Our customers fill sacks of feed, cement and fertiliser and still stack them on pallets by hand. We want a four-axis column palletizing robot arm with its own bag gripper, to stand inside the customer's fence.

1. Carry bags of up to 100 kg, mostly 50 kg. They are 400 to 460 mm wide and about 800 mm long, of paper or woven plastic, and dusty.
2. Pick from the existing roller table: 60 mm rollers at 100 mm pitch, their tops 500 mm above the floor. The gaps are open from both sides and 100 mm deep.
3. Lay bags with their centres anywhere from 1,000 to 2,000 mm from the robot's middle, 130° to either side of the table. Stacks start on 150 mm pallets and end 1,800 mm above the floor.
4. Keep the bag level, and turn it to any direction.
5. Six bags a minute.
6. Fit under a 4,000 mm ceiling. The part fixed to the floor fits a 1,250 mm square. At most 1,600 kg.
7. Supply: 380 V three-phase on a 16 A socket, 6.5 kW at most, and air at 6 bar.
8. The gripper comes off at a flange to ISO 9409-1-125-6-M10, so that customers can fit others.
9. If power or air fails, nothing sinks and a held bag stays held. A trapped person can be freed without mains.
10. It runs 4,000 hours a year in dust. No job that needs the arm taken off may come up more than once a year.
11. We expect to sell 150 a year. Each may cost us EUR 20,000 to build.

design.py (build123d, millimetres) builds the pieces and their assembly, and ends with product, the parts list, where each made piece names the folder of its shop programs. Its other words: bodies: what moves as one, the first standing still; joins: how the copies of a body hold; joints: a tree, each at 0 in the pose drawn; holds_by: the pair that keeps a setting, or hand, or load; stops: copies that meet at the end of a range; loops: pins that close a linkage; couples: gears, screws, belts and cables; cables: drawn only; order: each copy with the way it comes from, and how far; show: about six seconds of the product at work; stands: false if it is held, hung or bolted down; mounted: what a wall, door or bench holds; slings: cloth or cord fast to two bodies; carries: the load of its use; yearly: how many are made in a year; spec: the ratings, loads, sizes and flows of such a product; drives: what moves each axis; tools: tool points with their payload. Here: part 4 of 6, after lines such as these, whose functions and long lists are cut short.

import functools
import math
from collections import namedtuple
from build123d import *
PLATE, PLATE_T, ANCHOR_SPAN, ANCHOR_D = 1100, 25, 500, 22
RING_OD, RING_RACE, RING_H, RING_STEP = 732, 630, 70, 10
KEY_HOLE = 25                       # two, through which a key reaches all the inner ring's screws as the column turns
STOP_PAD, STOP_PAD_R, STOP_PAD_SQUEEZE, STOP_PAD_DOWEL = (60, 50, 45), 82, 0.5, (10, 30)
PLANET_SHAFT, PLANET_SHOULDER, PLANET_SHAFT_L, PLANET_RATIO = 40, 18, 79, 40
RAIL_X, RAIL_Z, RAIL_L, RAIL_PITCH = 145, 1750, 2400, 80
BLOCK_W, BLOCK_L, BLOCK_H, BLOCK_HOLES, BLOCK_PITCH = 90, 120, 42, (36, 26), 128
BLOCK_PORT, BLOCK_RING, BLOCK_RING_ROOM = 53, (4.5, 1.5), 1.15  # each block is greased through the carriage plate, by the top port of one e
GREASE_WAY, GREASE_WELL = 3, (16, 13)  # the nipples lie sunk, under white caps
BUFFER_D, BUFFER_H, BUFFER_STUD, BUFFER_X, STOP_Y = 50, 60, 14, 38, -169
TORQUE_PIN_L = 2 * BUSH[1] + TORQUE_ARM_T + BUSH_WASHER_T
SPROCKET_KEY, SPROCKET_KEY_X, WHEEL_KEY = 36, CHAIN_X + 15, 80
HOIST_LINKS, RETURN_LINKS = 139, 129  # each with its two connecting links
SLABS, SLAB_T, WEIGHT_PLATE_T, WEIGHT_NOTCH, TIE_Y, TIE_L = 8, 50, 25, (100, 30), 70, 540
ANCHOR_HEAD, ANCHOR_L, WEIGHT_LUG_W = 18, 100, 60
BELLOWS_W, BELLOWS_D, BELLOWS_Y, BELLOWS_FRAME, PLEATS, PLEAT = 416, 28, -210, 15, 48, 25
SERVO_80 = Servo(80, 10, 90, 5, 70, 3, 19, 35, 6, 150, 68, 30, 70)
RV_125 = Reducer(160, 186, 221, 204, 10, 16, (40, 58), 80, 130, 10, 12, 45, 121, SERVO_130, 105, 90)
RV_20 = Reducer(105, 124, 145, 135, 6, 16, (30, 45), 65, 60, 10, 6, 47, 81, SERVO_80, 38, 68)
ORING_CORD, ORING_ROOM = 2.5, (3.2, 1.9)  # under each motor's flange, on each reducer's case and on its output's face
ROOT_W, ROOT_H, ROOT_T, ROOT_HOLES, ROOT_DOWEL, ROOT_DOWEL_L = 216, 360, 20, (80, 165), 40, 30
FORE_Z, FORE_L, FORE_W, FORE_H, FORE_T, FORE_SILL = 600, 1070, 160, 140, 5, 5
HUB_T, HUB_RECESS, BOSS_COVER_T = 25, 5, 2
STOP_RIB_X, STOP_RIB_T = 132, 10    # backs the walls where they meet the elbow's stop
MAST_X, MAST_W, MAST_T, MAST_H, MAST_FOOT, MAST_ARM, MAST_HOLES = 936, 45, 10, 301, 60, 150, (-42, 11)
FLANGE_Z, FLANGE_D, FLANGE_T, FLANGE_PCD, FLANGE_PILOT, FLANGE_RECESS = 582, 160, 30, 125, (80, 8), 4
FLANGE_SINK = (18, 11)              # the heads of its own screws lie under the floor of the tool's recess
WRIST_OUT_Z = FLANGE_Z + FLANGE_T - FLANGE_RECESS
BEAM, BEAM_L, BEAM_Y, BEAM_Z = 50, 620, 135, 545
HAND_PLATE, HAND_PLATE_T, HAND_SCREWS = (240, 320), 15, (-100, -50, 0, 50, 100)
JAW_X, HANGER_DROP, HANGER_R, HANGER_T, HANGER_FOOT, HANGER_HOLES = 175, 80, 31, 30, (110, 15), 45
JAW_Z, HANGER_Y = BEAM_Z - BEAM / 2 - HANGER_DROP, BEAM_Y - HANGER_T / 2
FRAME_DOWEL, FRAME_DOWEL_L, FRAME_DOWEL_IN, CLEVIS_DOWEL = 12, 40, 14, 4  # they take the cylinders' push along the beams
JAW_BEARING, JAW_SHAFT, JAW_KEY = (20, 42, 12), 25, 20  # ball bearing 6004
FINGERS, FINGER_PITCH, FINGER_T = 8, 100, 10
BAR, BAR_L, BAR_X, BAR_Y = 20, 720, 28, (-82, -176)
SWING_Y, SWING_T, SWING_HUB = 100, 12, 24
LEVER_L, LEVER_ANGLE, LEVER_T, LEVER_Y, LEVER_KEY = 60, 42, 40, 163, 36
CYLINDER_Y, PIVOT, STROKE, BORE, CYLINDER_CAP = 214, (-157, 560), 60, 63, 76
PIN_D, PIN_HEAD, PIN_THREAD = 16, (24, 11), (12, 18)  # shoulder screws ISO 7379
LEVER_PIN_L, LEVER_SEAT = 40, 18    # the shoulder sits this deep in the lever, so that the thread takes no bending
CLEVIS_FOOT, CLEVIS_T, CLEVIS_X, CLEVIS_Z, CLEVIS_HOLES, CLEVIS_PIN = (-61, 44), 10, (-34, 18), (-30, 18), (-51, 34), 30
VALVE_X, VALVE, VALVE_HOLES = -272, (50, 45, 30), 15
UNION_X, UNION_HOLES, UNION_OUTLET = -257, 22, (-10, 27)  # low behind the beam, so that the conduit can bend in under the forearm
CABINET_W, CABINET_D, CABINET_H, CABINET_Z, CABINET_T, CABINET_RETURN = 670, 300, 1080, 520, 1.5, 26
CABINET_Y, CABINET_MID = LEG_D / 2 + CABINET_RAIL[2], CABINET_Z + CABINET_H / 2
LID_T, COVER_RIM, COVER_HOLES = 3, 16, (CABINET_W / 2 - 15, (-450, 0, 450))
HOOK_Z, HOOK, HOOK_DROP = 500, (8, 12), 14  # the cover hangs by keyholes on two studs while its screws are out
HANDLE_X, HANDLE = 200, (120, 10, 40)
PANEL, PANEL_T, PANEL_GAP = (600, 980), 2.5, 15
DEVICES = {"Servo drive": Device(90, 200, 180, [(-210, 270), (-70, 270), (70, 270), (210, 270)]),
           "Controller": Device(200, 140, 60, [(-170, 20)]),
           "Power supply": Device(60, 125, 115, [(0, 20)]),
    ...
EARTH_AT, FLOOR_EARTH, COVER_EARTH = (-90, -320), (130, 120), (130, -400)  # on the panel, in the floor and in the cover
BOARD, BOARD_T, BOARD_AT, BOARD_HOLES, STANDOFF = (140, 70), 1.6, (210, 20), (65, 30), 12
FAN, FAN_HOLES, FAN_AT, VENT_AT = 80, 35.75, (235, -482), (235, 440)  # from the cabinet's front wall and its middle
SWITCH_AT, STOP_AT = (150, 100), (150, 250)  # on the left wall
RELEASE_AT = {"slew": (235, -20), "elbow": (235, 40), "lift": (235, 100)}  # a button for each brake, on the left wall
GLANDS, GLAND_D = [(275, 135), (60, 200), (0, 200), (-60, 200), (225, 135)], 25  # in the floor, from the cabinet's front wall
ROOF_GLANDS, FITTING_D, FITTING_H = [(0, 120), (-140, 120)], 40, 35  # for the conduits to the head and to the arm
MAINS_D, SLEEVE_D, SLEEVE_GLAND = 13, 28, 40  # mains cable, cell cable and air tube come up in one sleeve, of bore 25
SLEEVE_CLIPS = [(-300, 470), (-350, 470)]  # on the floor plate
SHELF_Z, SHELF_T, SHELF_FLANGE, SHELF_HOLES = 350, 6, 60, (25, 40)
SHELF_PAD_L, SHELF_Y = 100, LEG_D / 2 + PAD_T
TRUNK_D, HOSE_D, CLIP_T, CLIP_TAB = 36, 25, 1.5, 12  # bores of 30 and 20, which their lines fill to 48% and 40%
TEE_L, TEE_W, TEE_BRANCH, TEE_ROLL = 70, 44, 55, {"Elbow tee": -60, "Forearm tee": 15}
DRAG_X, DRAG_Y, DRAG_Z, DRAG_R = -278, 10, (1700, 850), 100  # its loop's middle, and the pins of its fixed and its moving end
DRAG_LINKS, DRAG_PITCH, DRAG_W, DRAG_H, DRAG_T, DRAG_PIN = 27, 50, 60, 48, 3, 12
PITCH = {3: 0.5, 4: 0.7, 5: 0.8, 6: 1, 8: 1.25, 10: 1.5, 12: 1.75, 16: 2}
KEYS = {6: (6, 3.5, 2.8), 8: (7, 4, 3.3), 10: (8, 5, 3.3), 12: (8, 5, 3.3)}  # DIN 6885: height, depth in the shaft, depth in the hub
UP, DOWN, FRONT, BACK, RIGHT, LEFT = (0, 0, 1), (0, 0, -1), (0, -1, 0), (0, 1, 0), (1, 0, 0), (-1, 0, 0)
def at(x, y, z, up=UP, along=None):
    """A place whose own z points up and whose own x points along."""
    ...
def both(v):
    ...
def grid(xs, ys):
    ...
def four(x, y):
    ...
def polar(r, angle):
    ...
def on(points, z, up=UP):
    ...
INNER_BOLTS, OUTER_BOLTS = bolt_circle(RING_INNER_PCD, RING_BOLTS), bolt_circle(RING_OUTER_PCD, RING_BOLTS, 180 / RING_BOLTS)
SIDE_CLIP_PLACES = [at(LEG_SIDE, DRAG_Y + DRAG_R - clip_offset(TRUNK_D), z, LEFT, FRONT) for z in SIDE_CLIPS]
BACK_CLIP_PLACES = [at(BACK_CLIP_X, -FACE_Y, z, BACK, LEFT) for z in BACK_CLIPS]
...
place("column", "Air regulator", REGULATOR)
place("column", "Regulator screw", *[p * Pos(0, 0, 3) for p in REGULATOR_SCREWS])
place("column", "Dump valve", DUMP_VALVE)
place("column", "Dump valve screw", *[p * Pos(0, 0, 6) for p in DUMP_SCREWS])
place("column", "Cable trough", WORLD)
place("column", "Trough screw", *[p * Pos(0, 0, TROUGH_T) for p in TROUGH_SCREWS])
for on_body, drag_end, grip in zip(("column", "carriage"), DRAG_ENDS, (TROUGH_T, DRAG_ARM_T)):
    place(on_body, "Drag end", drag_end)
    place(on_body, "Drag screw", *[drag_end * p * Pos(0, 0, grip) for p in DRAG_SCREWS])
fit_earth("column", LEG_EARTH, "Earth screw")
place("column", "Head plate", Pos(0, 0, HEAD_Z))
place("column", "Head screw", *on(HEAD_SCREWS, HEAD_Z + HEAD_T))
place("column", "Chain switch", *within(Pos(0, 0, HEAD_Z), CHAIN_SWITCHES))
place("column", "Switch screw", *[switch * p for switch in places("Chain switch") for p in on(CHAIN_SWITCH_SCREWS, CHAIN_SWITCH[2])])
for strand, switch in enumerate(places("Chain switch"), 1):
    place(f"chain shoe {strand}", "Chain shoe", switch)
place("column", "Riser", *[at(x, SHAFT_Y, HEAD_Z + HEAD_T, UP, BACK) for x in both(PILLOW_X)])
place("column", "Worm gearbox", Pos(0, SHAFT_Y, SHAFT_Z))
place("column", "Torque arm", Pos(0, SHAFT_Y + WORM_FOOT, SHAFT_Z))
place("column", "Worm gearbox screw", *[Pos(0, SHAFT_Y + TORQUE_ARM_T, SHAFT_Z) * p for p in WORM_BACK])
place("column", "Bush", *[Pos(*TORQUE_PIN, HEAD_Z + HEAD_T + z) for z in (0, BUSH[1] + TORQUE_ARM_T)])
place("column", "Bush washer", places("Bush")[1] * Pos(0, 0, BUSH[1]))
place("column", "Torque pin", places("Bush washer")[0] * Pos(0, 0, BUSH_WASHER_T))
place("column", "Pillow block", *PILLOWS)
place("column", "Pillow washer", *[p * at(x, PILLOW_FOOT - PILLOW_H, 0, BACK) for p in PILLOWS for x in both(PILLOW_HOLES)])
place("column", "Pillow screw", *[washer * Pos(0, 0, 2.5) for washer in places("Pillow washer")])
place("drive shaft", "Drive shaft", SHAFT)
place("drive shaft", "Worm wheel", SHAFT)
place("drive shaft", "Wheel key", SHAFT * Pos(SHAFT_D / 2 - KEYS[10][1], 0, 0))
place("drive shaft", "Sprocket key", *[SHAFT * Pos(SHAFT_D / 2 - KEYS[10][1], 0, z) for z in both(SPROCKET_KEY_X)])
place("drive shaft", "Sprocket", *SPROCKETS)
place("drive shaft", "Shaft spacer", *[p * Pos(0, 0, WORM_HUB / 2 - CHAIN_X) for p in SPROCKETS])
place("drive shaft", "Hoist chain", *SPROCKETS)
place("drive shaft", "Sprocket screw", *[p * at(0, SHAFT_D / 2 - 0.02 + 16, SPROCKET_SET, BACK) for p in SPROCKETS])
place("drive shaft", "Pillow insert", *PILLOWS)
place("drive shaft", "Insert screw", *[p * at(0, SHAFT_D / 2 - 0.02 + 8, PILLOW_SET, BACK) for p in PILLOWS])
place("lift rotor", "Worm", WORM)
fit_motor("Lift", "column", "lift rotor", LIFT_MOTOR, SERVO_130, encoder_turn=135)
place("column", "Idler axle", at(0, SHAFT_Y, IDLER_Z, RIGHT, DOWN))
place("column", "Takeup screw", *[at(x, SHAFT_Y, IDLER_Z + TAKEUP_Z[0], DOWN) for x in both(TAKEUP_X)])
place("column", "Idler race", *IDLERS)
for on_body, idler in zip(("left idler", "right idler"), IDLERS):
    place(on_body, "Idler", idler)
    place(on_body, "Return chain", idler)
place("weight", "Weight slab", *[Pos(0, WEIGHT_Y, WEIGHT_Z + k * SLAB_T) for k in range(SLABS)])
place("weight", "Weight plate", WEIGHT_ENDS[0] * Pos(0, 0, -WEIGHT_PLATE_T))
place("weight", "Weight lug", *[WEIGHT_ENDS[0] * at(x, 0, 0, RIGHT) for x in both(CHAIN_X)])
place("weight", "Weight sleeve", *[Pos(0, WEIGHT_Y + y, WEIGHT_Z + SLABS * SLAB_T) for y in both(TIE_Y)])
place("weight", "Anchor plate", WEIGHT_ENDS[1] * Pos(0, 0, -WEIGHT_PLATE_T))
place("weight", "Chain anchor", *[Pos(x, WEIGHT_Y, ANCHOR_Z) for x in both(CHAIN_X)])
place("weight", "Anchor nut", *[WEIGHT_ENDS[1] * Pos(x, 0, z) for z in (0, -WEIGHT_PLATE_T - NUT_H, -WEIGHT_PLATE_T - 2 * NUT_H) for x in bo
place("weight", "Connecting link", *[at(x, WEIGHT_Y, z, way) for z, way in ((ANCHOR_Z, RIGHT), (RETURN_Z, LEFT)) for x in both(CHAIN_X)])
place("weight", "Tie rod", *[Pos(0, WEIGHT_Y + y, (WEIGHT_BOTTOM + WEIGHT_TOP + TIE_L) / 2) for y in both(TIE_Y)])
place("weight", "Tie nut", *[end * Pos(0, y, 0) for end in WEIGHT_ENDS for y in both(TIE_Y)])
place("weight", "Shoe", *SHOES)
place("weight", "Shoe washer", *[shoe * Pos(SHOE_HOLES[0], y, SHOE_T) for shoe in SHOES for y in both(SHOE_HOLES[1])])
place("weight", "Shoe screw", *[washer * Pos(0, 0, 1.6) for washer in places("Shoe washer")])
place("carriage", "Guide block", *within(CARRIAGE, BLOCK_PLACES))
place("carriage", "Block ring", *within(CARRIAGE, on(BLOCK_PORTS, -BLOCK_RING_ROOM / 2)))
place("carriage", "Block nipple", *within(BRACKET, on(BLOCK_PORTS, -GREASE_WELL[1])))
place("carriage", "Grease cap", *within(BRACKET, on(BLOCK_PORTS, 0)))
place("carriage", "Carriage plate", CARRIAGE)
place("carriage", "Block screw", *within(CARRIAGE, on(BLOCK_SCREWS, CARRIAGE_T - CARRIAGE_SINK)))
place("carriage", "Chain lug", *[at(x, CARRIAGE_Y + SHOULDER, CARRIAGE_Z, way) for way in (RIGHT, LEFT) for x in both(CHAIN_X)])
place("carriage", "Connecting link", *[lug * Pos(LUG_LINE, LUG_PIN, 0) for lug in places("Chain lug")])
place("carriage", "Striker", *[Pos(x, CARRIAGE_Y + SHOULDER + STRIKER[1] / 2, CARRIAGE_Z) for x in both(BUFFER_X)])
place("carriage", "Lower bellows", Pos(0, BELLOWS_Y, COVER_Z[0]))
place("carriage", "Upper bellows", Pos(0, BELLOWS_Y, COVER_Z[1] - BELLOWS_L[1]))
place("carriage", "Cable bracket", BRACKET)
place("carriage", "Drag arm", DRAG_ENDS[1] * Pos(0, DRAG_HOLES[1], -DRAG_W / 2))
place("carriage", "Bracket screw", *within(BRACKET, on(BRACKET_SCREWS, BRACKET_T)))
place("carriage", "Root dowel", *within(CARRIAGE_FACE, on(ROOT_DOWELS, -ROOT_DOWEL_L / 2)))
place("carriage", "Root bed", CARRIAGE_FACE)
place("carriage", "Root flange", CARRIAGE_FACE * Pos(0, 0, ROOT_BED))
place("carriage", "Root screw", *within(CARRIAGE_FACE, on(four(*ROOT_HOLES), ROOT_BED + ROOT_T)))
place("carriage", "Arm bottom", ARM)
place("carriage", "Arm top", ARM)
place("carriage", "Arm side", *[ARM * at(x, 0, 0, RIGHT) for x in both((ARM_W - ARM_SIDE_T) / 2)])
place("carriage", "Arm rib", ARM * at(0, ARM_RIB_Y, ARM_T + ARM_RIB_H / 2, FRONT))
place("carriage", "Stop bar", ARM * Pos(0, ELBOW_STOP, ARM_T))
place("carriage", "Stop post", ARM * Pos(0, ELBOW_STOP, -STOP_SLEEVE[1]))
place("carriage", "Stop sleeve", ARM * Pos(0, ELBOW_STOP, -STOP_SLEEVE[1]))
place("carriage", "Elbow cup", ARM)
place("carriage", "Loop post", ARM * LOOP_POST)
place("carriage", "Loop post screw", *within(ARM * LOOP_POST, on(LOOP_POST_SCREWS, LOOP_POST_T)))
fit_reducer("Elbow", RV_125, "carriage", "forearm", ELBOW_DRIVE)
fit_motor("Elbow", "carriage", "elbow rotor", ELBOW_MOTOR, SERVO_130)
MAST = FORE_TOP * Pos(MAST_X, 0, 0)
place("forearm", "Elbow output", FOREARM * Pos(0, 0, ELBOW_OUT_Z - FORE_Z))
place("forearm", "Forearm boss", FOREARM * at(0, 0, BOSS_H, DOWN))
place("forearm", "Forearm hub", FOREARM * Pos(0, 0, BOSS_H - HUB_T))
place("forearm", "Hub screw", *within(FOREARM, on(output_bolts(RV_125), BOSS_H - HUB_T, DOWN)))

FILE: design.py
place("forearm", "Boss cover", FOREARM * Pos(0, 0, -BOSS_COVER_T))
place("forearm", "Boss screw", *within(FOREARM, on(BOSS_SCREWS, -BOSS_COVER_T, DOWN)))
place("forearm", "Forearm bottom", FOREARM * Pos(0, 0, FORE_SILL))
place("forearm", "Forearm top", FORE_TOP * Pos(0, 0, -FORE_T))
place("forearm", "Forearm side", *[FOREARM * at(0, y, FORE_SILL, FRONT) for y in both((FORE_W - FORE_T) / 2)])
place("forearm", "Forearm rib", FOREARM * at(FORE_L / 2, 0, FORE_SILL + FORE_H / 2, RIGHT))
place("forearm", "Stop rib", FOREARM * at(STOP_RIB_X, 0, FORE_SILL + FORE_H / 2, RIGHT))
place("forearm", "Wrist cup", FOREARM * Pos(FORE_L, 0, 0))
place("forearm", "Mast pad", MAST * Pos(MAST_HOLES[0], 0, -FORE_T))
place("forearm", "Mast", MAST)
place("forearm", "Mast screw", *within(MAST, on(MAST_SCREWS, MAST_T)))
fit_reducer("Wrist", RV_20, "forearm", "hand", WRIST_DRIVE)
fit_motor("Wrist", "forearm", "wrist rotor", WRIST_MOTOR, SERVO_80, brake=0)

# Conduit clips
for on_body, clip, spots in (("base", "Sleeve clip", [BASE * at(x, y, PLATE_T, UP, FRONT) for x, y in SLEEVE_CLIPS]),
                             ("column", "Trunk clip", SIDE_CLIP_PLACES),
                             ("carriage", "Trunk clip", [BRACKET * BRACKET_CLIP, *within(ARM, ARM_CLIP_PLACES[::-1]), *within(ARM * LOOP_POST, LOOP_POST_CLIP_PLACES)]),
                             ("carriage", "Elbow tee", [ARM * ARM_TEE_PLACE]),
                             ("forearm", "Trunk clip", [FORE_TOP * at(x, y, 0, UP, BACK) for x, y in FORE_CLIP_HOLES]),
                             ("forearm", "Forearm tee", [FORE_TOP * at(*FORE_TEE_HOLE, 0, UP, BACK)]),
                             ("column", "Hose clip", BACK_CLIP_PLACES),
                             ("forearm", "Hose clip", within(MAST, MAST_CLIP_PLACES))):
    place(on_body, clip, *spots)
    place(on_body, "Clip screw", *[p * Pos(0, 0, 2 * CLIP_T) for p in spots])

# Gripper
BEAM_TOP = BEAM_Z + BEAM / 2
VALVE_PLACE = HAND * at(VALVE_X, -BEAM_Y - BEAM / 2, BEAM_Z, FRONT)
UNION_PLACE = HAND * at(UNION_X, BEAM / 2 - BEAM_Y, BEAM_Z, BACK, LEFT)
place("hand", "Wrist output", HAND * Pos(0, 0, WRIST_OUT_Z))
place("hand", "Tool flange", HAND * Pos(0, 0, FLANGE_Z))
place("hand", "Flange screw", *within(HAND, on(output_bolts(RV_20), FLANGE_Z + FLANGE_PILOT[1] + FLANGE_SINK[1], DOWN)))
place("hand", "Flange dowel", *within(HAND, on(FLANGE_DOWEL, FLANGE_Z - 10)))
place("hand", "Gripper plate", HAND * Pos(0, 0, BEAM_TOP))
place("hand", "Gripper screw", *within(HAND, on(FLANGE_BOLTS, BEAM_TOP, DOWN)))
place("hand", "Beam", *[side * at(0, -BEAM_Y, BEAM_Z, RIGHT) for side in SIDES.values()])
fit_in_slot("Beam screw", "T-nut", HAND_PLATE_T, within(HAND, on(HAND_HOLES, BEAM_TOP + HAND_PLATE_T)))
place("hand", "Valve", VALVE_PLACE)
place("hand", "Valve coils", VALVE_PLACE)
fit_in_slot("Valve screw", "Small T-nut", VALVE[2], within(VALVE_PLACE, on(grid(both(VALVE_HOLES), [0]), VALVE[2])))
place("hand", "Hose union", UNION_PLACE)
fit_in_slot("Union screw", "Small T-nut", 10, within(UNION_PLACE, on(grid(both(UNION_HOLES), [0]), 10)))
for hand_side, side_frame in SIDES.items():
    jaw, frame, cylinder = f"{hand_side} jaw", JAWS[hand_side], CYLINDERS[hand_side]
    hangers = [side_frame * at(JAW_X, -HANGER_Y, JAW_Z, FRONT), side_frame * at(JAW_X, HANGER_Y, JAW_Z, BACK, LEFT)]
    clevis = side_frame * Pos(PIVOT[0], -BEAM_Y - BEAM / 2, PIVOT[1])
    place("hand", "Hanger", *hangers)
    place("hand", "Bearing outer", *hangers)
    fit_in_slot("Hanger screw", "T-nut", HANGER_FOOT[1], [p * at(x, HANGER_DROP - HANGER_FOOT[1], HANGER_T / 2, FRONT) for p in hangers for x in both(HANGER_HOLES)])
    place("hand", "Hanger dowel", *[p * HANGER_SPOT * Pos(0, 0, -FRAME_DOWEL_IN) for p in hangers])
    place("hand", "Clevis", clevis)
    place("hand", "Clevis dowel", clevis * CLEVIS_SPOT * Pos(0, 0, -FRAME_DOWEL_IN))
    fit_in_slot("Clevis screw", "T-nut", CLEVIS_T, [clevis * at(x, -CLEVIS_T, BEAM_Z - PIVOT[1], FRONT) for x in CLEVIS_HOLES])
    place("hand", "Clevis pin", clevis * at(0, CLEVIS_FACE, 0, FRONT))
    place(jaw, "Bearing inner", *hangers)
    place(jaw, "Jaw shaft", frame)
    place(jaw, "Arm key", *[frame * Pos(JAW_SHAFT / 2 - KEYS[8][1], 0, z) for z in both(SWING_Y)])
    place(jaw, "Swing arm", *[frame * Pos(0, 0, z) for z in both(SWING_Y)])
    place(jaw, "Arm screw", *[frame * at(0, JAW_SHAFT / 2 - 0.02 + 10, z, BACK) for z in both(SWING_Y)])
    place(jaw, "Finger bar", *[frame * Pos(BAR_X, y, 0) for y in BAR_Y])
    place(jaw, "Finger", *[frame * Pos(0, 0, FINGER_PITCH * (k - (FINGERS - 1) / 2)) for k in range(FINGERS)])
    place(jaw, "Jaw spacer", frame * Pos(0, 0, HANGER_Y + JAW_BEARING[2]))
    place(jaw, "Lever key", frame * Pos(JAW_BEARING[0] / 2 - KEYS[6][1], 0, JAW_KEYS[-1][-1]))
    place(jaw, "Lever", frame * Pos(0, 0, LEVER_Y))
    place(jaw, "Lever washer", frame * Pos(0, 0, LEVER_Y + LEVER_T))
    place(jaw, "Lever screw", frame * Pos(0, 0, LEVER_Y + LEVER_T + 3))
    place(jaw, "Lever pin", frame * Pos(*polar(LEVER_L, LEVER_ANGLE), LEVER_Y + LEVER_T + LEVER_PIN_L - LEVER_SEAT))
    for part in ("Cylinder rear cap", "Cylinder barrel", "Cylinder front cap"):
        place(f"{hand_side} cylinder", part, cylinder)
    place(f"{hand_side} cylinder", "Reed switch", *within(cylinder, REED_PLACES))
    place(f"{hand_side} cylinder", "Reed screw", *[cylinder * p * Pos(0, 0, 6) for p in REED_PLACES])
    place(f"{hand_side} rod", "Piston rod", cylinder)

# Cabinet and stand
GRILLES = [CABINET * wall_place(1, FAN_AT), CABINET * wall_place(-1, VENT_AT)]
WALL_PARTS = [(name, CABINET * wall_place(-1, where)) for name, where in (("Main switch", SWITCH_AT), ("Stop button", STOP_AT), *(("Release button", spot) for spot in RELEASE_AT.values()))]
GLAND_PLACES = within(CABINET, on(GLANDS, -CABINET_H / 2, DOWN))
RISER_FITTING, FITTING = within(CABINET, on(ROOF_GLANDS, CABINET_H / 2))
SHELF_GLAND = Pos(GLANDS[0][0], CABINET_Y + GLANDS[0][1], SHELF_Z)
BOARD_PLACE = PANEL_FACE * Pos(*BOARD_AT, STANDOFF - PANEL_T)
place("column", "Stand shelf", Pos(0, 0, SHELF_Z))
place("column", "Shelf screw", *[at(x, SHELF_Y + SHELF_T, SHELF_Z + z, BACK) for x, z in SHELF_SCREWS])
place("column", "Post", *on(POST_PLACES, SHELF_Z))
place("column", "Post cap", *on(POST_PLACES, SHELF_Z + POST_L))
place("column", "Post screw", *on(POST_PLACES, CABINET_Z + LID_T))
place("column", "Cabinet shell", CABINET)
place("column", "Cabinet floor", CABINET * Pos(0, 0, -CABINET_H / 2))
place("column", "Cabinet roof", CABINET * Pos(0, 0, SHELL_H / 2))
place("column", "Cabinet cover", CABINET * Pos(0, CABINET_D, 0))
place("column", "Clinch nut", *[CABINET * at(x, CABINET_D - CABINET_T, z, FRONT) for x, z in COVER_SCREWS + HOOKS])
place("column", "Cover screw", *[CABINET * at(x, CABINET_D + CABINET_T, z, BACK) for x, z in COVER_SCREWS])
place("column", "Cover stud", *[CABINET * at(x, CABINET_D, z, BACK) for x, z in HOOKS])
place("column", "Handle", *[CABINET * at(x, CABINET_D + CABINET_T, 0, BACK) for x in both(HANDLE_X)])
place("column", "Handle screw", *[CABINET * at(x, CABINET_D, z, FRONT) for x, z in HANDLE_SCREWS])
place("column", "Mounting panel", PANEL_FACE)
place("column", "Panel nut", *within(PANEL_FACE, on(DEVICE_SCREWS + [EARTH_AT], -PANEL_T, DOWN)))
place("column", "Panel spacer", *within(PANEL_FACE, on(CABINET_SCREWS, -PANEL_T - PANEL_GAP)))
place("column", "Panel screw", *within(PANEL_FACE, on(CABINET_SCREWS, 0)))
for device, size in DEVICES.items():
    place("column", device, *[p * Rot(0, 0, size.turn) for p in within(PANEL_FACE, on(size.places, 0))])
place("column", "Device screw", *within(PANEL_FACE, on(DEVICE_SCREWS, 3)))
place("column", "Standoff", *within(PANEL_FACE, on(BOARD_SCREWS, -PANEL_T)))
place("column", "Output board", BOARD_PLACE)
place("column", "Board screw", *within(BOARD_PLACE, on(four(*BOARD_HOLES), BOARD_T)))
place("column", "Fan", *[p * Pos(0, 0, -CABINET_T) for p in GRILLES])
place("column", "Grille", *GRILLES)

place("column", "Fan screw", *[p * Pos(x, y, 6) for p in GRILLES for x, y in FAN_SCREWS])
for wall_part, spot in WALL_PARTS:
    place("column", wall_part, spot)
    place("column", "Ring nut", spot * at(0, 0, -CABINET_T, DOWN))
place("column", "Mains gland", GLAND_PLACES[0])
place("column", "Gland", *GLAND_PLACES[1:])
place("column", "Riser fitting", RISER_FITTING)
place("column", "Gland nut", *[p * at(0, 0, -LID_T, DOWN) for p in (*GLAND_PLACES, RISER_FITTING)])
place("column", "Sleeve gland", SHELF_GLAND)
place("column", "Sleeve nut", SHELF_GLAND * at(0, 0, -SHELF_T, DOWN))
place("column", "Conduit fitting", FITTING)
place("column", "Fitting nut", FITTING * at(0, 0, -LID_T, DOWN))
fit_earth("column", PANEL_FACE * Pos(*EARTH_AT), "Earth screw")
for spot, sheet in ((at(*FLOOR_EARTH, LID_T - CABINET_H / 2, UP, LEFT), LID_T), (at(COVER_EARTH[0], CABINET_D, COVER_EARTH[1], FRONT), CABINET_T)):
    place("column", "Earth stud", CABINET * spot * Pos(0, 0, -sheet))
    fit_earth("column", CABINET * spot, "Earth nut")

# Cap screws are of class 12.9. Set screws, shoulder screws, the take-up screws and all screws in turning pieces go in with thread locker
SCREWS = {"Jack screw": ("ISO4026", 16, 25), "Pivot screw": ("ISO4762", 16, 25), "Table screw": ("ISO7380", 5, 8), "Hatch screw": ("ISO7380", 5, 8),
          "Switch screw": ("ISO4762", 4, 50), "Dump valve screw": ("ISO4762", 5, 12), "Trough screw": ("ISO7380", 5, 8), "Drag screw": ("ISO4762", 6, 16),
          "Inner ring screw": ("ISO4762", 16, 80), "Turntable screw": ("ISO4762", 16, 55), "Seat screw": ("ISO4762", 12, 40),
          "Planetary screw": ("ISO4762", 10, 25), "Pinion screw": ("ISO4762", 16, 35), "Motor screw": ("ISO4762", 8, 25),
          "Rail screw": ("ISO4762", 8, 30), "Limit screw": ("ISO4762", 3, 16), "Guard screw": ("ISO7380", 5, 8),
          "Regulator screw": ("ISO7380", 5, 8), "Head screw": ("ISO4762", 10, 25), "Worm gearbox screw": ("ISO4762", 12, 30),
          "Pillow screw": ("ISO4762", 12, 40), "Sprocket screw": ("ISO4026", 8, 16), "Insert screw": ("ISO4026", 8, 8),
          "Takeup screw": ("ISO4762", 10, 60), "Tie rod": ("ROD", 16, TIE_L), "Shoe screw": ("ISO4762", 6, 25),
          "Block screw": ("ISO4762", 10, 25), "Bracket screw": ("ISO4762", 8, 16), "Root screw": ("ISO4762", 12, 40), "Loop post screw": ("ISO4762", 6, 12),
          "Elbow case screw": ("ISO4762", 10, 40), "Hub screw": ("ISO4762", 10, 35), "Boss screw": ("ISO7380", 4, 10),
          "Mast screw": ("ISO4762", 8, 25), "Wrist case screw": ("ISO4762", 6, 25), "Wrist motor screw": ("ISO4762", 5, 20),
          "Clip screw": ("ISO7380", 5, 8), "Flange screw": ("ISO4762", 10, 25), "Gripper screw": ("ISO4762", 10, 25),
          "Beam screw": ("ISO4762", 8, 25), "Valve screw": ("ISO4762", 5, 40), "Union screw": ("ISO4762", 5, 20),
          "Hanger screw": ("ISO4762", 8, 25), "Clevis screw": ("ISO4762", 8, 20), "Arm screw": ("ISO4026", 6, 10),
          "Lever screw": ("ISO4762", 8, 16), "Shelf screw": ("ISO4762", 8, 16), "Post screw": ("ISO4762", 10, 16),
          "Cover screw": ("ISO7380", 5, 8), "Handle screw": ("ISO7380", 5, 10), "Panel screw": ("ISO4762", 10, 35), "Device screw": ("ISO7380", 5, 8),
          "Reed screw": ("ISO4762", 3, 10), "Earth screw": ("ISO7380", 5, 8), "Board screw": ("ISO4762", 3, 6), "Fan screw": ("ISO7380", 4, 20)}


# ---------------------------------------------------------------- pieces

STEEL, SHEET, C45, STAINLESS, ALUMINIUM = "mild steel S235", "steel DC01", "steel C45", "stainless steel 304", "aluminium 6061-T6"
S355 = "structural steel S355"
WHITE, IVORY, GREY, GREEN, BLACK, ZINC = "#f3f2f4 paint", "#e2dfd6 paint", "#c6c6c2 paint", "#2f4a2c paint", "#151517 paint", "zinc steel"
MADE = {(STEEL, IVORY): ["Floor plate"],
        (STEEL, WHITE): ["Turntable", "Right leg", "Left leg", "Leg cap", "Front web", "Back web", "Rail pad", "Weight guide", "Takeup block", "Buffer lug",
                         "Cabinet rail", "Head plate", "Riser", "Carriage plate", "Chain lug", "Striker", "Root flange", "Arm bottom", "Arm top", "Arm side",
                         "Arm rib", "Elbow cup", "Elbow seat", "Forearm boss", "Forearm hub", "Forearm bottom", "Forearm top", "Forearm side", "Forearm rib",
                         "Wrist cup", "Wrist seat", "Mast", "Mast pad", "Stop bar", "Stop rib", "Shelf pad", "Torque arm"],
        (STEEL, "dark grey paint"): ["Weight slab", "Weight plate", "Weight lug", "Anchor plate"],
        (STEEL, "blackened steel"): ["Slew seat", "Pinion cap"],
        (STEEL, BLACK): ["Cable bracket", "Drag arm", "Loop post"],
        (SHEET, BLACK): ["Table cover"],
        (STEEL, GREEN): ["Stand shelf", "Post", "Post cap"],
        (STEEL, ZINC): ["Jaw spacer", "Panel spacer", "Shaft spacer", "Weight sleeve"],
        (S355, ZINC): ["Lever"],
        (S355, IVORY): ["Stop block", "Stop pivot", "Stop lever", "Stop flag"],
        (S355, WHITE): ["Stop dog", "Stop post"],
        (SHEET, WHITE): ["Guard", "Cover end", "Boss cover", "Hatch cover", "Cable trough"],
        (SHEET, GREY): ["Cabinet shell", "Cabinet floor", "Cabinet roof", "Cabinet cover"],
        ("galvanised steel DX51D", ZINC): ["Mounting panel"],
        (C45, "blackened steel"): ["Idler axle", "Tool flange"],
        ("alloy steel 42CrMo4", "blackened steel"): ["Pinion", "Jaw shaft", "Drive shaft"],
        (STAINLESS, "stainless steel"): ["Swing arm", "Finger bar", "Finger"],
        (ALUMINIUM, "aluminium"): ["Gripper plate", "Clevis"],
        (ALUMINIUM, "#343836 paint"): ["Hanger"],
        ("aluminium 6063-T6", "aluminium"): ["Beam"],
        ("acetal (POM)", "white plastic"): ["Shoe"],
        ("FR4", "green plastic"): ["Output board"]}


def tapped(where, size, depth, pitch=None):
    return [{"male": False, "d": size, "pitch": pitch or PITCH[size], "from": point(p), "to": point(p, z=-depth)} for p in where]


def threaded(size, z0, z1, pitch=None):
    return [{"male": True, "d": size, "pitch": pitch or PITCH[size], "from": [0, 0, z0], "to": [0, 0, z1]}]


def unit(name, material, finish, grams, threads=None):
    return {"bought": name, "material": material, "finish": finish, "grams": grams, **({"threads": threads} if threads else {})}


def motor_parts(name, kind, case, stator, rotor, encoder, brake=0):
    kind = f"AC servo motor 380 V {kind}, with {'24 V brake and ' if brake else ''}batteryless multi-turn absolute encoder"
    return {f"{name} motor": unit(kind, "aluminium", BLACK, case), f"{name} stator": unit(kind, "steel", "copper", stator), f"{name} rotor": unit(kind, "steel", "steel", rotor),
            f"{name} encoder": unit(kind, "aluminium", "#26262a paint", encoder), **({f"{name} brake": unit(kind, "steel", BLACK, brake)} if brake else {})}


def reducer_parts(name, kind, size, case, output, gear):
    return {f"{name} reducer": unit(kind, "steel", "blackened steel", case), f"{name} seal": unit(kind, "rubber NBR", "black rubber", 40),
            f"{name} output": unit(kind, "steel", "steel", output, tapped(on(output_bolts(size), 0, DOWN), size.out_screw, 20)),
            f"{name} input gear": unit(kind, "steel", "steel", gear), f"{name} O-ring": {"bought": f"ORING {size.servo.pilot}x{ORING_CORD}"},
            f"{name} case ring": {"bought": f"ORING {size.spigot - 2 * ORING_CORD:g}x{ORING_CORD}"}, f"{name} output ring": {"bought": f"ORING {size.out_ring}x{ORING_CORD}"}}


SLEWING = "four-point slewing bearing 013.30.630, sealed, 83 inner teeth of module 6"
PLANETARY = f"planetary gearbox, size 142, {PLANET_RATIO}:1, 650 N m"
WORM_BOX = "worm gearbox, size 090, 30:1, hollow output 35"
GUIDEWAY = f"linear guide, size 30, rail {RAIL_L} with three long flanged blocks, C 58.6 kN, greased from the top"
PILLOW = "pillow block ball bearing UCP207"
IDLER = "idler sprocket 12B-1, 30 teeth, with sealed ball bearing"
CYLINDER = f"round air cylinder, double acting, bore {BORE}, stroke {STROKE}, with end lock 2140 N at full stroke, released by air or by hand, rear eye, rod eye, throttles and sensor rail"
SOLENOID = "5/3 double solenoid valve 24 V 3 W, spring centred, both outlets vented in the centre, with silencers and twin push-in outlets"
SLACK_SWITCH = "slack-chain switch for 12B-1: spring tensioner with sliding shoe, 15 N, and limit switch 24 V 1 A"
EPOXY = "casting resin for machine seats: steel-filled epoxy, 160 MPa, poured"
DRAG_CHAIN = f"energy chain {DRAG_W} x {DRAG_H}, bend radius {DRAG_R}, {DRAG_LINKS} links of {DRAG_PITCH}, with two end brackets"
BOUGHT = {
    "Inner ring": unit(SLEWING, "steel", "blackened steel", 54000),
    "Slew balls": unit(SLEWING, "steel", "chrome", 3300),
    "Slew seal": unit(SLEWING, "rubber NBR", "black rubber", 90),
    "Outer ring": unit(SLEWING, "steel", WHITE, 52500, tapped(on(OUTER_BOLTS, RING_H), 16, 32) + tapped([NIPPLE], 8, 12, 1)),
    "Grease nipple": unit("grease nipple DIN 71412 M8x1", "steel", "blackened steel", 6, threaded(8, 0, -6, 1)),
    "Buffer": unit(f"stop buffer {BUFFER_D} x {BUFFER_H}, cellular polyurethane on a steel foot, stud M10", "rubber", "#d8c890 rubber", 110, threaded(10, 0, -BUFFER_STUD)),
    "Stop pad": unit("polyurethane spring block {} x {} x {}, 90 Shore A".format(*STOP_PAD), "rubber", "#d8c890 rubber", 160),
    "Pad dowel": {"bought": "ISO2338 {}x{}".format(*STOP_PAD_DOWEL)},
    "Pivot washer": unit("washer ISO 7093 M16", "steel", ZINC, 41),
    "Ring bed": unit(EPOXY, "resin", WHITE, 430),
    "Rail bed": unit(EPOXY, "resin", "grey plastic", 950),
    "Root bed": unit(EPOXY, "resin", WHITE, 320),
    "Block nipple": unit("grease nipple DIN 71412 M6", "steel", ZINC, 3, threaded(6, 0, -5.5)),
    "Block ring": {"bought": "ORING {}x{}".format(*BLOCK_RING)},
    "Grease cap": unit(f"rubber blanking plug for a hole of {GREASE_WELL[0]}", "rubber", WHITE, 1),
    "Stop sleeve": unit("polyurethane tube 85 x 44.5 x 70, 90 Shore A", "rubber", "white plastic", 340),
    "Bush": unit("polyurethane buffer ring 40 x 16 x 15, 80 Shore A", "rubber", "black rubber", 19),
    "Bush washer": unit("washer DIN 7349 M16, 40 across", "steel", ZINC, 25),
    "Planetary gearbox": unit(PLANETARY, "steel", "#2a2a2e paint", 10500, tapped(PLANET_TOP, 8, 18)),
    "Planetary output": unit(PLANETARY, "steel", "steel", 5000, tapped([at(0, 0, -PLANET_SHOULDER - PLANET_SHAFT_L, DOWN)], 16, 36)),
    "Planetary input": unit(PLANETARY, "steel", "steel", 1000),
    **motor_parts("Slew", "2 kW, 9.55 N m, 3000 rpm at most, flange 130, short frame", 1800, 3200, 2400, 350, 1600),
    **motor_parts("Lift", "2 kW, 9.55 N m, 3000 rpm at most, flange 130", 1800, 3200, 2400, 400, 1600),
    **motor_parts("Elbow", "1.5 kW, 7.2 N m, 3000 rpm at most, flange 130, sealed shaft", 1800, 2900, 2200, 400, 1600),
    **motor_parts("Wrist", "0.75 kW, 2.4 N m, 3000 rpm, flange 80, sealed shaft", 800, 1200, 800, 200),
    **reducer_parts("Elbow", "cycloidal reducer RV-125N, 121:1, with main bearings for 3430 N m and lip seal", RV_125, 5000, 8500, 400),
    **reducer_parts("Wrist", "cycloidal reducer RV-20E, 81:1, with main bearings and lip seal", RV_20, 1800, 2700, 200),
    "Worm gearbox": unit(WORM_BOX, "aluminium", "#9a9ca0 paint", 7500, tapped(WORM_BACK, 12, 22) + tapped(WORM_TOP_HOLES, 8, 16)),
    "Worm wheel": unit(WORM_BOX, "bronze", "bronze", 4000),
    "Worm": unit(WORM_BOX, "steel", "steel", 1500),
    "Pillow block": unit(PILLOW, "cast iron", "#3c4044 paint", 1150),
    "Pillow insert": unit(PILLOW, "steel", "steel", 450, tapped([PILLOW_SCREW], 8, 6)),
    "Sprocket": unit("sprocket 12B-1, 30 teeth, bore 35 with keyway", "steel", "#8a8a8e paint", 2900, tapped([SPROCKET_SCREW], 8, 17.5)),
    "Idler": unit(IDLER, "steel", ZINC, 2100),
    "Idler race": unit(IDLER, "steel", "steel", 90),
    "Hoist chain": unit(f"roller chain ISO 606 12B-1, {HOIST_LINKS - 2} links, 29 kN", "steel", "blackened steel", 660),  # the grams of the links on the wheel
    "Return chain": unit(f"roller chain ISO 606 12B-1, {RETURN_LINKS - 2} links, 29 kN", "steel", "blackened steel", 660),
    "Connecting link": unit("connecting link for roller chain ISO 606 12B-1, with split pins", "steel", "blackened steel", 22),
    "Chain anchor": unit(f"chain anchor M12 x {ANCHOR_L} for roller chain 12B-1", "steel", ZINC, 130, threaded(12, -ANCHOR_HEAD, -ANCHOR_L)),
    "Anchor nut": {"bought": "ISO4032 M12"},
    "Drag end": unit(DRAG_CHAIN, "PA6-GF30", "black plastic", 110, tapped(DRAG_SCREWS, 6, 16)),
    "Rail": unit(GUIDEWAY, "steel", "steel", 10750),
    "Guide block": unit(GUIDEWAY, "steel", "steel", 1440, tapped(on(four(*BLOCK_HOLES), BLOCK_H), 10, 16)),
    "Lower bellows": unit(f"pleated bellows cover 416 x 28, coated fabric, {2 * PLEATS * PLEAT} drawn out", "fabric", "#17171a fabric", 900),
    "Upper bellows": unit(f"pleated bellows cover 416 x 28, coated fabric, {2 * PLEATS * PLEAT} drawn out, hanging", "fabric", "#17171a fabric", 900),
    "Wheel key": unit(f"parallel key DIN 6885 A 10x8x{WHEEL_KEY}", "steel", "steel", 49),
    "Sprocket key": unit(f"parallel key DIN 6885 A 10x8x{SPROCKET_KEY}", "steel", "steel", 21),
    "Arm key": unit(f"parallel key DIN 6885 A 8x7x{JAW_KEY}", "steel", "steel", 8),
    "Lever key": unit(f"parallel key DIN 6885 A 6x6x{LEVER_KEY}", "steel", "steel", 8),
    "Bearing outer": {"bought": "BEARING 6004"},
    "Bearing inner": {"bought": "BEARING 6004"},
    "Cylinder rear cap": unit(CYLINDER, "aluminium", "#3a3744 paint", 620),
    "Cylinder barrel": unit(CYLINDER, "aluminium", "aluminium", 230, tapped(REED_PLACES, 3, 6)),
    "Cylinder front cap": unit(CYLINDER, "aluminium", "#3a3744 paint", 480),
    "Reed switch": unit("reed switch 24 V 0.1 A, for a cylinder's sensor rail", "plastic", "black plastic", 10),
    "Piston rod": unit(CYLINDER, "steel", "chrome", 820),
    "Valve": unit(SOLENOID, "aluminium", "#efece4 paint", 200),
    "Valve coils": unit(SOLENOID, "plastic", "black plastic", 130),
    "Hose union": unit("conduit end box for one air line and four M8 leads", "aluminium", "aluminium", 90),
    "Air regulator": unit("filter regulator G1/4, 6 bar, with inlet coupling, venting shut-off valve, gauge and pressure switch", "aluminium", "aluminium", 450),
    "Dump valve": unit("3/2 safety dump valve G1/4, 24 V 4 W, venting when off, with soft start, spool monitor and silencer", "aluminium", "aluminium", 480),
    "Air plug": unit("air coupling plug DN 7.2 for a tube of 8", "brass", "nickel", 35),
    **{name: unit(f"shoulder screw ISO 7379 {PIN_D}x{length} M{PIN_THREAD[0]}", "steel", "blackened steel", grams, threaded(PIN_THREAD[0], -length, -length - PIN_THREAD[1]))
       for name, length, grams in (("Clevis pin", CLEVIS_PIN, 98), ("Lever pin", LEVER_PIN_L, 114), ("Torque pin", TORQUE_PIN_L, 114))},
    "T-nut": unit("T-nut M8 for slot 8", "steel", ZINC, 12, tapped([at(0, 0, 2)], 8, 8)),
    "Small T-nut": unit("T-nut M5 for slot 8", "steel", ZINC, 14, tapped([at(0, 0, 2)], 5, 8)),
    "Seat washer": {"bought": "ISO7089 M12"},
    "Pillow washer": {"bought": "ISO7089 M12"},
    "Shoe washer": {"bought": "ISO7089 M6"},
    "Earth washer": unit("toothed lock washer DIN 6798 A M5", "steel", ZINC, 0.3),
    "Lever washer": unit("washer ISO 7094 M8", "steel", ZINC, 13),
    "Earth stud": {"bought": "STUD M5x12"},
    "Earth nut": {"bought": "ISO4032 M5"},
    "Tie nut": {"bought": "ISO7040 M16"},
    "Hanger dowel": {"bought": f"ISO2338 {FRAME_DOWEL}x{FRAME_DOWEL_L}"},
    "Clevis dowel": {"bought": f"ISO2338 {FRAME_DOWEL}x{FRAME_DOWEL_L}"},
    "Panel nut": {"bought": "CLINCH M5"},
    "Blanking plug": unit(f"rubber blanking plug for a hole of {KEY_HOLE}", "rubber", "white plastic", 5),
    "Root dowel": {"bought": f"ISO2338 10x{ROOT_DOWEL_L}"},
    "Flange dowel": {"bought": "ISO2338 10x20"},
    "Clinch nut": {"bought": "CLINCH M5"},
    "Standoff": {"bought": f"STANDOFF M3x{STANDOFF}"},
    "Trunk clip": unit(f"P-clip {TRUNK_D} x 15", "steel", ZINC, 28),
    "Hose clip": unit(f"P-clip {HOSE_D} x 15", "steel", ZINC, 18),
    "Sleeve clip": unit(f"P-clip {SLEEVE_D} x 15", "steel", ZINC, 19),
    **{name: unit(f"hinged Y-piece for corrugated conduit {TRUNK_D} / {HOSE_D} / {TRUNK_D}, on a swivel foot", "plastic", "black plastic", 45) for name in TEE_ROLL},
    "Handle": unit(f"bow handle {HANDLE[0]} x {HANDLE[2]}, M5", "aluminium", "black anodised aluminium", 50, tapped(on(grid([0], both(HANDLE[0] / 2)), 0, DOWN), 5, 12)),
    "Cover stud": unit(f"low-head shoulder screw M5 x 6, shoulder {HOOK[0]} x {CABINET_T + 1}", "steel", ZINC, 4, threaded(5, 0, -6)),
    "Home switch": unit("inductive proximity switch M12x1, range 4 mm, 24 V PNP, with lock nut", "brass", "nickel", 35, threaded(12, 0, -HOME_L, 1)),
    "Overtravel switch": unit("inductive proximity switch M12x1, range 4 mm, 24 V PNP, opening, with lock nut", "brass", "nickel", 35, threaded(12, 0, -HOME_L, 1)),
    "Limit switch": unit("inductive proximity switch 18 x 18 x 36, range 5 mm, 24 V PNP, opening, sensing sideways", "plastic", "#e8b81a plastic", 30),
    "Chain switch": unit(SLACK_SWITCH, "plastic", "black plastic", 90),
    "Chain shoe": unit(SLACK_SWITCH, "plastic", "black plastic", 12),
    "Servo drive": unit("servo drive 380 V 2 kW, 6 A, 18 A peak, with 24 V control supply, two-channel safe torque off, dynamic brake and DC link terminals", "plastic", "#303236 plastic", 2700),
    "Braking resistor": unit("braking resistor 75 ohm 500 W, 335 x 60 x 30, with opening thermostat 160 C, 24 V 2 A", "aluminium", "aluminium", 1100),
    "Release battery": unit("buffer module 24 V 1.2 Ah, sealed lead cells, with charger and fuse", "steel", "#50555c paint", 1500),
    "Release button": unit("shrouded push button, momentary, two changeover contacts 24 V 2 A with suppressor, for a 22 mm hole", "plastic", "#e8b81a plastic", 60, threaded(22, 0, -14, 1.5)),
    "Controller": unit("four-axis motion controller 24 V 10 W, EtherCAT, 24 inputs, 8 outputs", "steel", "#50555c paint", 1200),
    "Power supply": unit("power supply 380 V to 24 V 10 A", "aluminium", "aluminium", 800),
    "Safety relay": unit("two-channel safety relay 24 V, with monitored reset, feedback loop, three immediate and three delayed contacts", "plastic", "#e8b81a plastic", 380),
    "Breaker": unit("circuit breaker 400 V, three poles, C16", "plastic", "white plastic", 380),
    "Contactor": unit("contactor 400 V 25 A, coil 24 V", "plastic", "grey plastic", 500),
    "Terminal strip": unit("terminal strip 600 V 30 A, with earth terminals", "plastic", "grey plastic", 300),
    "Fan": unit("fan 80 x 25, 24 V 2 W", "plastic", "black plastic", 90, tapped(on(FAN_SCREWS, 0), 4, 25)),
    "Grille": unit("fan grille 80 with filter mat", "plastic", "black plastic", 25),
    "Main switch": unit("rotary main switch 400 V 25 A, three poles, for a 22 mm hole", "plastic", "black plastic", 140, threaded(22, 0, -14, 1.5)),
    "Stop button": unit("emergency stop button, two opening contacts, for a 22 mm hole", "plastic", "red plastic", 70, threaded(22, 0, -14, 1.5)),
    "Operator station": unit("control station 400 V 25 A: lockable isolator, emergency stop button, reset button, sockets for the gate switch, for the line's signals and for the teach pendant with its stop and enabling switch",
                             "plastic", "grey plastic", 1400),
    "Ring nut": unit("lock nut M22x1.5", "plastic", "black plastic", 3, tapped([at(0, 0, 5)], 22, 5, 1.5)),
    "Mains gland": unit(f"cable gland M25x1.5 with strain relief, for a cable of {MAINS_D}", "plastic", "black plastic", 20, threaded(GLAND_D, 0, -12, 1.5)),
    "Gland": unit("cable gland M25x1.5 with an insert for several leads", "plastic", "black plastic", 20, threaded(GLAND_D, 0, -12, 1.5)),
    "Gland nut": unit("lock nut M25x1.5", "plastic", "black plastic", 4, tapped([at(0, 0, 6)], GLAND_D, 6, 1.5)),
    "Riser fitting": unit(f"conduit fitting M25x1.5 for a conduit of {HOSE_D}", "plastic", "black plastic", 20, threaded(GLAND_D, 0, -12, 1.5)),
    "Sleeve gland": unit(f"cable gland M40x1.5 with strain relief, for a sleeve of {SLEEVE_D}", "plastic", "black plastic", 32, threaded(SLEEVE_GLAND, 0, -12, 1.5)),
    "Sleeve nut": unit("lock nut M40x1.5", "plastic", "black plastic", 8, tapped([at(0, 0, 6)], SLEEVE_GLAND, 6, 1.5)),
    "Conduit fitting": unit(f"conduit fitting M40x1.5 for a conduit of {TRUNK_D}", "plastic", "black plastic", 45, threaded(FITTING_D, 0, -12, 1.5)),
    "Fitting nut": unit("lock nut M40x1.5", "plastic", "black plastic", 9, tapped([at(0, 0, 7)], FITTING_D, 7, 1.5)),
    "Earth lug": unit("ring terminal M5 for the earth wire", "copper", "tin", 1),
    "Mains plug": unit("plug IEC 60309, 400 V 16 A, five poles", "plastic", "red plastic", 200),
    **{name: {"bought": f"{standard} M{d}x{length}"} for name, (standard, d, length) in SCREWS.items()}}
for bright in ("Turntable screw", "Block screw", "Guard screw", "Head screw", "Clip screw", "Mast screw", "Boss screw", "Cover screw", "Earth screw", "Hatch screw", "Jack screw"):
    BOUGHT[bright]["finish"] = ZINC


# ---------------------------------------------------------------- joins

def joined(how, *pairs):
    """Each pair: the copies of one side, then those of the other; lists of one length go copy by copy, others each with each."""
    return [[a, b, how] for ones, others in pairs for a, b in (zip(ones, others) if len(ones) == len(others) else grid(ones, others))]


LEGS = of("Left leg") + of("Right leg")
ARM_WALLS = of("Arm bottom") + of("Arm side") + of("Arm top")
FORE_WALLS = of("Forearm bottom") + of("Forearm side") + of("Forearm top")
JOINS = [
    # MAG welds; TIG on the jaws and the cabinet. The elbow's seat is welded all round from both sides, and its lower seam is milled flush with the flange's face.
    # The arm's sides are welded through to the cup, and the toes of these two seams are ground to a smooth hollow
    *joined("weld", (LEGS, of("Turntable")), *[(of(name), LEGS) for name in ("Leg cap", "Weight guide", "Takeup block", "Front web", "Back web", "Shelf pad")],
            (of("Rail pad"), LEGS), *[(of("Rail pad"), [lug]) for lug in of("Buffer lug")],
            *[([rail], LEGS) for rail in of("Cabinet rail")], (of("Buffer lug"), of("Front web")),
            (of("Stop block") + of("Stop pivot"), of("Floor plate")), (of("Stop flag"), of("Stop lever")), (of("Stop dog"), of("Turntable")), (of("Riser"), of("Head plate")),
            (of("Weight lug"), of("Weight plate")), (of("Drag arm"), of("Cable bracket")),
            (of("Chain lug") + of("Striker"), of("Carriage plate")),
            (ARM_WALLS, of("Root flange")), (ARM_WALLS + of("Elbow seat"), of("Elbow cup")), (of("Arm side"), of("Arm top")),
            (of("Arm side") + of("Arm rib") + of("Stop bar"), of("Arm bottom")), (of("Arm side") + of("Stop post"), of("Stop bar")),
            (FORE_WALLS + of("Forearm hub"), of("Forearm boss")), (FORE_WALLS + of("Wrist seat"), of("Wrist cup")),
            (of("Forearm side") + of("Mast pad"), of("Forearm top")), (of("Forearm side"), of("Mast pad")),
            (of("Forearm side") + of("Forearm rib") + of("Stop rib"), of("Forearm bottom")), (of("Forearm side"), of("Stop rib")),
            *[(of("Finger", f"{k} jaw") + of("Swing arm", f"{k} jaw"), [bar]) for k in SIDES for bar in of("Finger bar", f"{k} jaw")],
            (of("Post"), of("Stand shelf")), (of("Post cap"), of("Post")), (of("Cabinet floor") + of("Cabinet roof"), of("Cabinet shell"))),
    # the dowels go in with retaining compound
    *joined("press", (of("Bearing outer"), of("Hanger")), *[(of("Bearing inner", f"{k} jaw"), of("Jaw shaft", f"{k} jaw")) for k in SIDES],
            (of("Root dowel"), of("Carriage plate")), (of("Flange dowel"), of("Tool flange")),
            (of("Hanger dowel"), of("Hanger")), (of("Clevis dowel"), of("Clevis")), (of("Blanking plug"), of("Turntable")), (of("Stop sleeve"), of("Stop post")),
            (of("Pad dowel"), sorted(2 * of("Stop block"))), (of("Stop pad"), of("Pad dowel")), (of("Grease cap"), of("Carriage plate")),
            (of("Clinch nut"), of("Cabinet shell")), (of("Standoff") + of("Panel nut"), of("Mounting panel")), (of("Earth stud"), of("Cabinet floor") + of("Cabinet cover"))),
    *joined("linked", (of("Connecting link"), of("Chain anchor") + of("Weight lug") + of("Chain lug")), (of("Hoist chain"), of("Sprocket")), (of("Return chain"), of("Idler"))),
    # each cylinder is bought whole, with its barrel rolled into both caps
    *joined("crimp", (of("Cylinder rear cap"), of("Cylinder barrel")), (of("Cylinder front cap"), of("Cylinder barrel"))),
    # each epoxy bed bonds to the steel that it is cast on
    *joined("glue", (of("Rail bed"), of("Rail pad")), (of("Ring bed"), of("Turntable")), (of("Root bed"), of("Root flange"))),
    # the bellows' end frames hold by self-adhesive hook-and-loop tape, and peel off for service
    *joined("glue", (of("Lower bellows") + of("Upper bellows"), of("Carriage plate")), (of("Lower bellows") + of("Upper bellows"), of("Cover end")))]


# ---------------------------------------------------------------- order of assembly

def put(copies, way=UP, travel=100):
    return [{"put": copies, "from": list(way), "travel": travel}]


def each(copies, way=UP, travel=100):
    return [step for copy in copies for step in put([copy], way, travel)]


def where_is(copy):
    name, _, k = copy.rpartition("-")
    return places(name)[int(k) - 1]


def drive_in(copies, travel=None):
    """Fasteners go in along their own axes, those of one direction together."""
    ways = {}
    for copy in copies:
        ways.setdefault(tuple(heading(where_is(copy))), []).append(copy)
    length = SCREWS.get(copies[0].rpartition("-")[0], (0, 0, 40))[2]
    return [step for way, names in ways.items() for step in put(names, way, travel or length + 15)]


def group(name, steps, way=UP, travel=100):
    return [{"group": name, "steps": steps}, *put([f"@{name}"], way, travel)]


def by_path(name, steps, *moves):
    return [{"group": name, "steps": steps}, {"put": [f"@{name}"], "path": [list(move) for move in moves]}]


def poured(copies):
    return [{"put": copies, "in_place": "poured"}]

def motor_steps(name, screws):
    return put([f"{name} {part}-1" for part in ("motor", "stator", "rotor", "encoder", "brake") if f"{name} {part}" in COPIES], UP, 70) + drive_in(screws)


def earth_steps(lug, fastener):
    return drive_in([f"Earth lug-{lug}"], 25) + drive_in([f"Earth washer-{lug}"], 25) + drive_in([fastener], 25)


def reducer_steps(name, body):
    lug, screw = of("Earth lug", body)[0], of("Earth screw", body)[0]
    return (put(of(f"{name} case ring"), DOWN, 120) + put([f"{name} {part}-1" for part in ("reducer", "seal", "output", "input gear")], DOWN, 120)
            + drive_in(of(f"{name} case screw")) + drive_in(of("Grease nipple", body)) + earth_steps(lug.rpartition("-")[2], screw) + put(of(f"{name} O-ring"), UP, 120))


def clip_steps(body):
    clips = [copy for name in ("Sleeve clip", "Trunk clip", "Hose clip", *TEE_ROLL) for copy in of(name, body)]
    return drive_in(clips) + drive_in(of("Clip screw", body))


def jaw_steps(k):
    body, frame = f"{k} jaw", JAWS[k]
    out, along, back = heading(frame, RIGHT), heading(frame), heading(frame, DOWN)
    steps = put(of("Finger bar", body)) + put(of("Finger", body), heading(frame, LEFT), 60) + put(of("Swing arm", body), out, 120)
    steps += group(f"{k} shaft", put(of("Jaw shaft", body)) + put(of("Arm key", body), out, 20), along, 550) + drive_in(of("Arm screw", body))
    for inner, way in zip(of("Bearing inner", body), (along, back)):
        n = inner.rpartition("-")[2]
        steps += group(f"hanger {n}", put([f"Hanger-{n}"]) + put([f"Hanger dowel-{n}"], UP, 30) + put([f"Bearing outer-{n}", inner], [-v for v in way], 30), way, 280)
    steps += put(of("Jaw spacer", body), along, 260) + put(of("Lever key", body), out, 20) + put(of("Lever", body), along, 200)
    return steps + put(of("Lever washer", body), along, 30) + drive_in(of("Lever screw", body))


def cylinder_steps(n, k):
    body = f"{k} cylinder"
    steps = put([f"{name}-{n}" for name in ("Cylinder rear cap", "Cylinder barrel", "Cylinder front cap", "Piston rod")]) + drive_in(of("Reed switch", body)) + drive_in(of("Reed screw", body))
    return (group(f"{k} clevis", put([f"Clevis-{n}"]) + drive_in([f"Clevis dowel-{n}"], 30), heading(SIDES[k], FRONT)) + drive_in(of("Clevis screw")[2 * n - 2:2 * n])
            + group(body, steps, UP, 150) + drive_in([f"Clevis pin-{n}", f"Lever pin-{n}"], 60))


MOTOR_SCREWS = of("Motor screw")
COLUMN_WELDMENT = (put(of("Turntable")) + put(of("Stop dog"), DOWN) + put(of("Left leg")) + put(of("Weight guide")[:1] + of("Takeup block")[:1], RIGHT, 200)
                   + group("right leg", put(of("Right leg")) + put(of("Weight guide")[1:] + of("Takeup block")[1:], LEFT, 200), RIGHT, 300)
                   + put(of("Leg cap")) + put(of("Front web"), FRONT) + put(of("Back web"), BACK) + put(of("Rail pad"), FRONT) + put(of("Buffer lug"), FRONT)
                   + put(of("Cabinet rail") + of("Shelf pad"), BACK) + poured(of("Rail bed") + of("Ring bed")) + drive_in(of("Buffer"), 25))
SLEW_UNIT = (put(of("Slew seat")) + put(of("Planetary gearbox") + of("Planetary output") + of("Planetary input"), UP, 130) + drive_in(of("Planetary screw"))
             + put(of("Pinion"), DOWN, 110) + put(of("Pinion cap"), DOWN, 40) + drive_in(of("Pinion screw")))
SHAFT_UNIT = (put(of("Worm gearbox") + of("Worm wheel") + of("Worm")) + group("keyed shaft", put(of("Drive shaft")) + put(of("Wheel key"), UP, 20), RIGHT, 300)
              + drive_in(of("Shaft spacer"), 160) + put(of("Sprocket key"), UP, 200) + drive_in(of("Sprocket"), 160) + drive_in(of("Sprocket screw"), 100)
              + put(of("Torque arm"), BACK) + drive_in(of("Worm gearbox screw"))
              + put(["Pillow block-1", "Pillow insert-1"], LEFT, 80) + put(["Pillow block-2", "Pillow insert-2"], RIGHT, 80))
HEAD_UNIT = (put(of("Head plate")) + put(of("Riser")) + drive_in(of("Chain switch") + of("Chain shoe")) + drive_in(of("Switch screw"))
             + put(of("Bush")[:1]) + group("shaft unit", SHAFT_UNIT, UP, 120) + drive_in(of("Pillow washer")) + drive_in(of("Pillow screw"))
             + drive_in(of("Insert screw")) + put(of("Bush")[1:]) + put(of("Bush washer")) + drive_in(of("Torque pin"), 70) + motor_steps("Lift", MOTOR_SCREWS[4:8]))
ANCHOR_UNIT = (put(of("Anchor plate")) + [step for n in (1, 2) for step in group(f"anchor {n}", put([f"Chain anchor-{n}"]) + put([f"Anchor nut-{n}"], DOWN))]
               + put(of("Anchor nut")[2:4], DOWN) + put(of("Anchor nut")[4:], DOWN))
WEIGHT_UNIT = (put(of("Weight plate")) + put(of("Weight lug"), DOWN) + each(of("Weight slab")) + put(of("Weight sleeve"))
               + group("weight top", ANCHOR_UNIT) + drive_in(of("Tie rod")) + drive_in(of("Tie nut"))
               + drive_in(of("Shoe")) + drive_in(of("Shoe washer")) + drive_in(of("Shoe screw")))
UPPER_ARM = (put(of("Elbow cup")) + put(of("Elbow seat"), DOWN, 130) + put(of("Arm bottom"), BACK) + put(of("Stop bar")) + put(of("Stop post"), UP, 130) + put(of("Arm rib"))
             + put(of("Arm side")[:1], LEFT) + put(of("Arm side")[1:], RIGHT) + put(of("Arm top"), UP, 200) + put(of("Root flange"), BACK)
             + poured(of("Root bed")) + put(of("Stop sleeve"), DOWN) + reducer_steps("Elbow", "carriage") + motor_steps("Elbow", MOTOR_SCREWS[8:])
             + put(of("Loop post")) + drive_in(of("Loop post screw")))
FORE_UNIT = (put(of("Forearm boss")) + put(of("Forearm hub"), UP, 50) + put(of("Forearm bottom"), heading(FOREARM, RIGHT)) + put(of("Forearm rib") + of("Stop rib"))
             + group("wrist cup", put(of("Wrist cup")) + put(of("Wrist seat"), DOWN, 130), heading(FOREARM, RIGHT))
             + put(of("Forearm side")[:1], heading(FOREARM, FRONT)) + put(of("Forearm side")[1:], heading(FOREARM, BACK))
             + group("forearm top", put(of("Forearm top")) + put(of("Mast pad"), DOWN)) + reducer_steps("Wrist", "forearm") + motor_steps("Wrist", of("Wrist motor screw"))
             + group("tool flange", put(of("Tool flange")) + put(of("Flange dowel"), DOWN, 30) + put(of("Wrist output ring"), UP, 20), DOWN, 40) + drive_in(of("Flange screw"))
             + put(of("Mast")) + drive_in(of("Mast screw")) + clip_steps("forearm") + put(of("Elbow output ring"), UP, 20))
GRIPPER = (put(of("Beam")) + put(of("T-nut") + of("Small T-nut"), heading(HAND, LEFT), BEAM_L) + put(of("Gripper plate")) + drive_in(of("Beam screw"))
           + [step for k in SIDES for step in group(f"{k} jaw", jaw_steps(k), DOWN, 150)] + drive_in(of("Hanger screw"))
           + [step for n, k in enumerate(SIDES, 1) for step in cylinder_steps(n, k)]
           + put(of("Valve") + of("Valve coils"), heading(HAND, FRONT)) + drive_in(of("Valve screw")) + drive_in(of("Hose union")) + drive_in(of("Union screw")))
CABINET_BOX = (put(of("Cabinet shell")) + [{"put": of("Clinch nut"), "path": [[0, -20, 0], [0, 0, CABINET_H]]}] + put(of("Cabinet floor"), DOWN) + put(of("Cabinet roof"))
               + put(["Earth stud-1"], DOWN, 20) + earth_steps(5, "Earth nut-1") + drive_in(of("Cover stud"), 20)
               + drive_in(of("Mains gland") + of("Gland") + of("Riser fitting") + of("Conduit fitting")) + drive_in(of("Gland nut") + of("Fitting nut")))
COVER_UNIT = put(of("Cabinet cover")) + put(["Earth stud-2"], BACK, 20) + earth_steps(6, "Earth nut-2") + put(of("Handle"), BACK) + drive_in(of("Handle screw"))
WALL_STEPS = (drive_in(of("Main switch") + of("Stop button") + of("Release button"), 80) + [{"put": of("Ring nut"), "path": [[62, 0, 0], [0, 200, 0]]}] + drive_in(of("Grille"))
              + [{"put": [fan], "path": [[x, 0, 0], [0, 150, 0]]} for fan, x in zip(of("Fan"), both(50))] + drive_in(of("Fan screw")))
PANEL_UNIT = (put(of("Mounting panel")) + put(of("Standoff") + of("Panel nut"), FRONT, 30) + put([copy for name in DEVICES for copy in of(name)], BACK, 50)
              + earth_steps(4, "Earth screw-4") + drive_in(of("Device screw")) + put(of("Output board"), BACK, 30) + drive_in(of("Board screw")))
SLEW_STOP = (put(of("Stop block") + of("Stop pivot"))
             + [{"put": [copy], "path": [[20 * v for v in heading(where_is(copy))], [0, 0, 80]]} for copy in of("Pad dowel") + of("Stop pad")]
             + group("stop lever", put(of("Stop lever")) + put(of("Stop flag"))) + put(of("Pivot washer"), UP, 30) + drive_in(of("Pivot screw")))
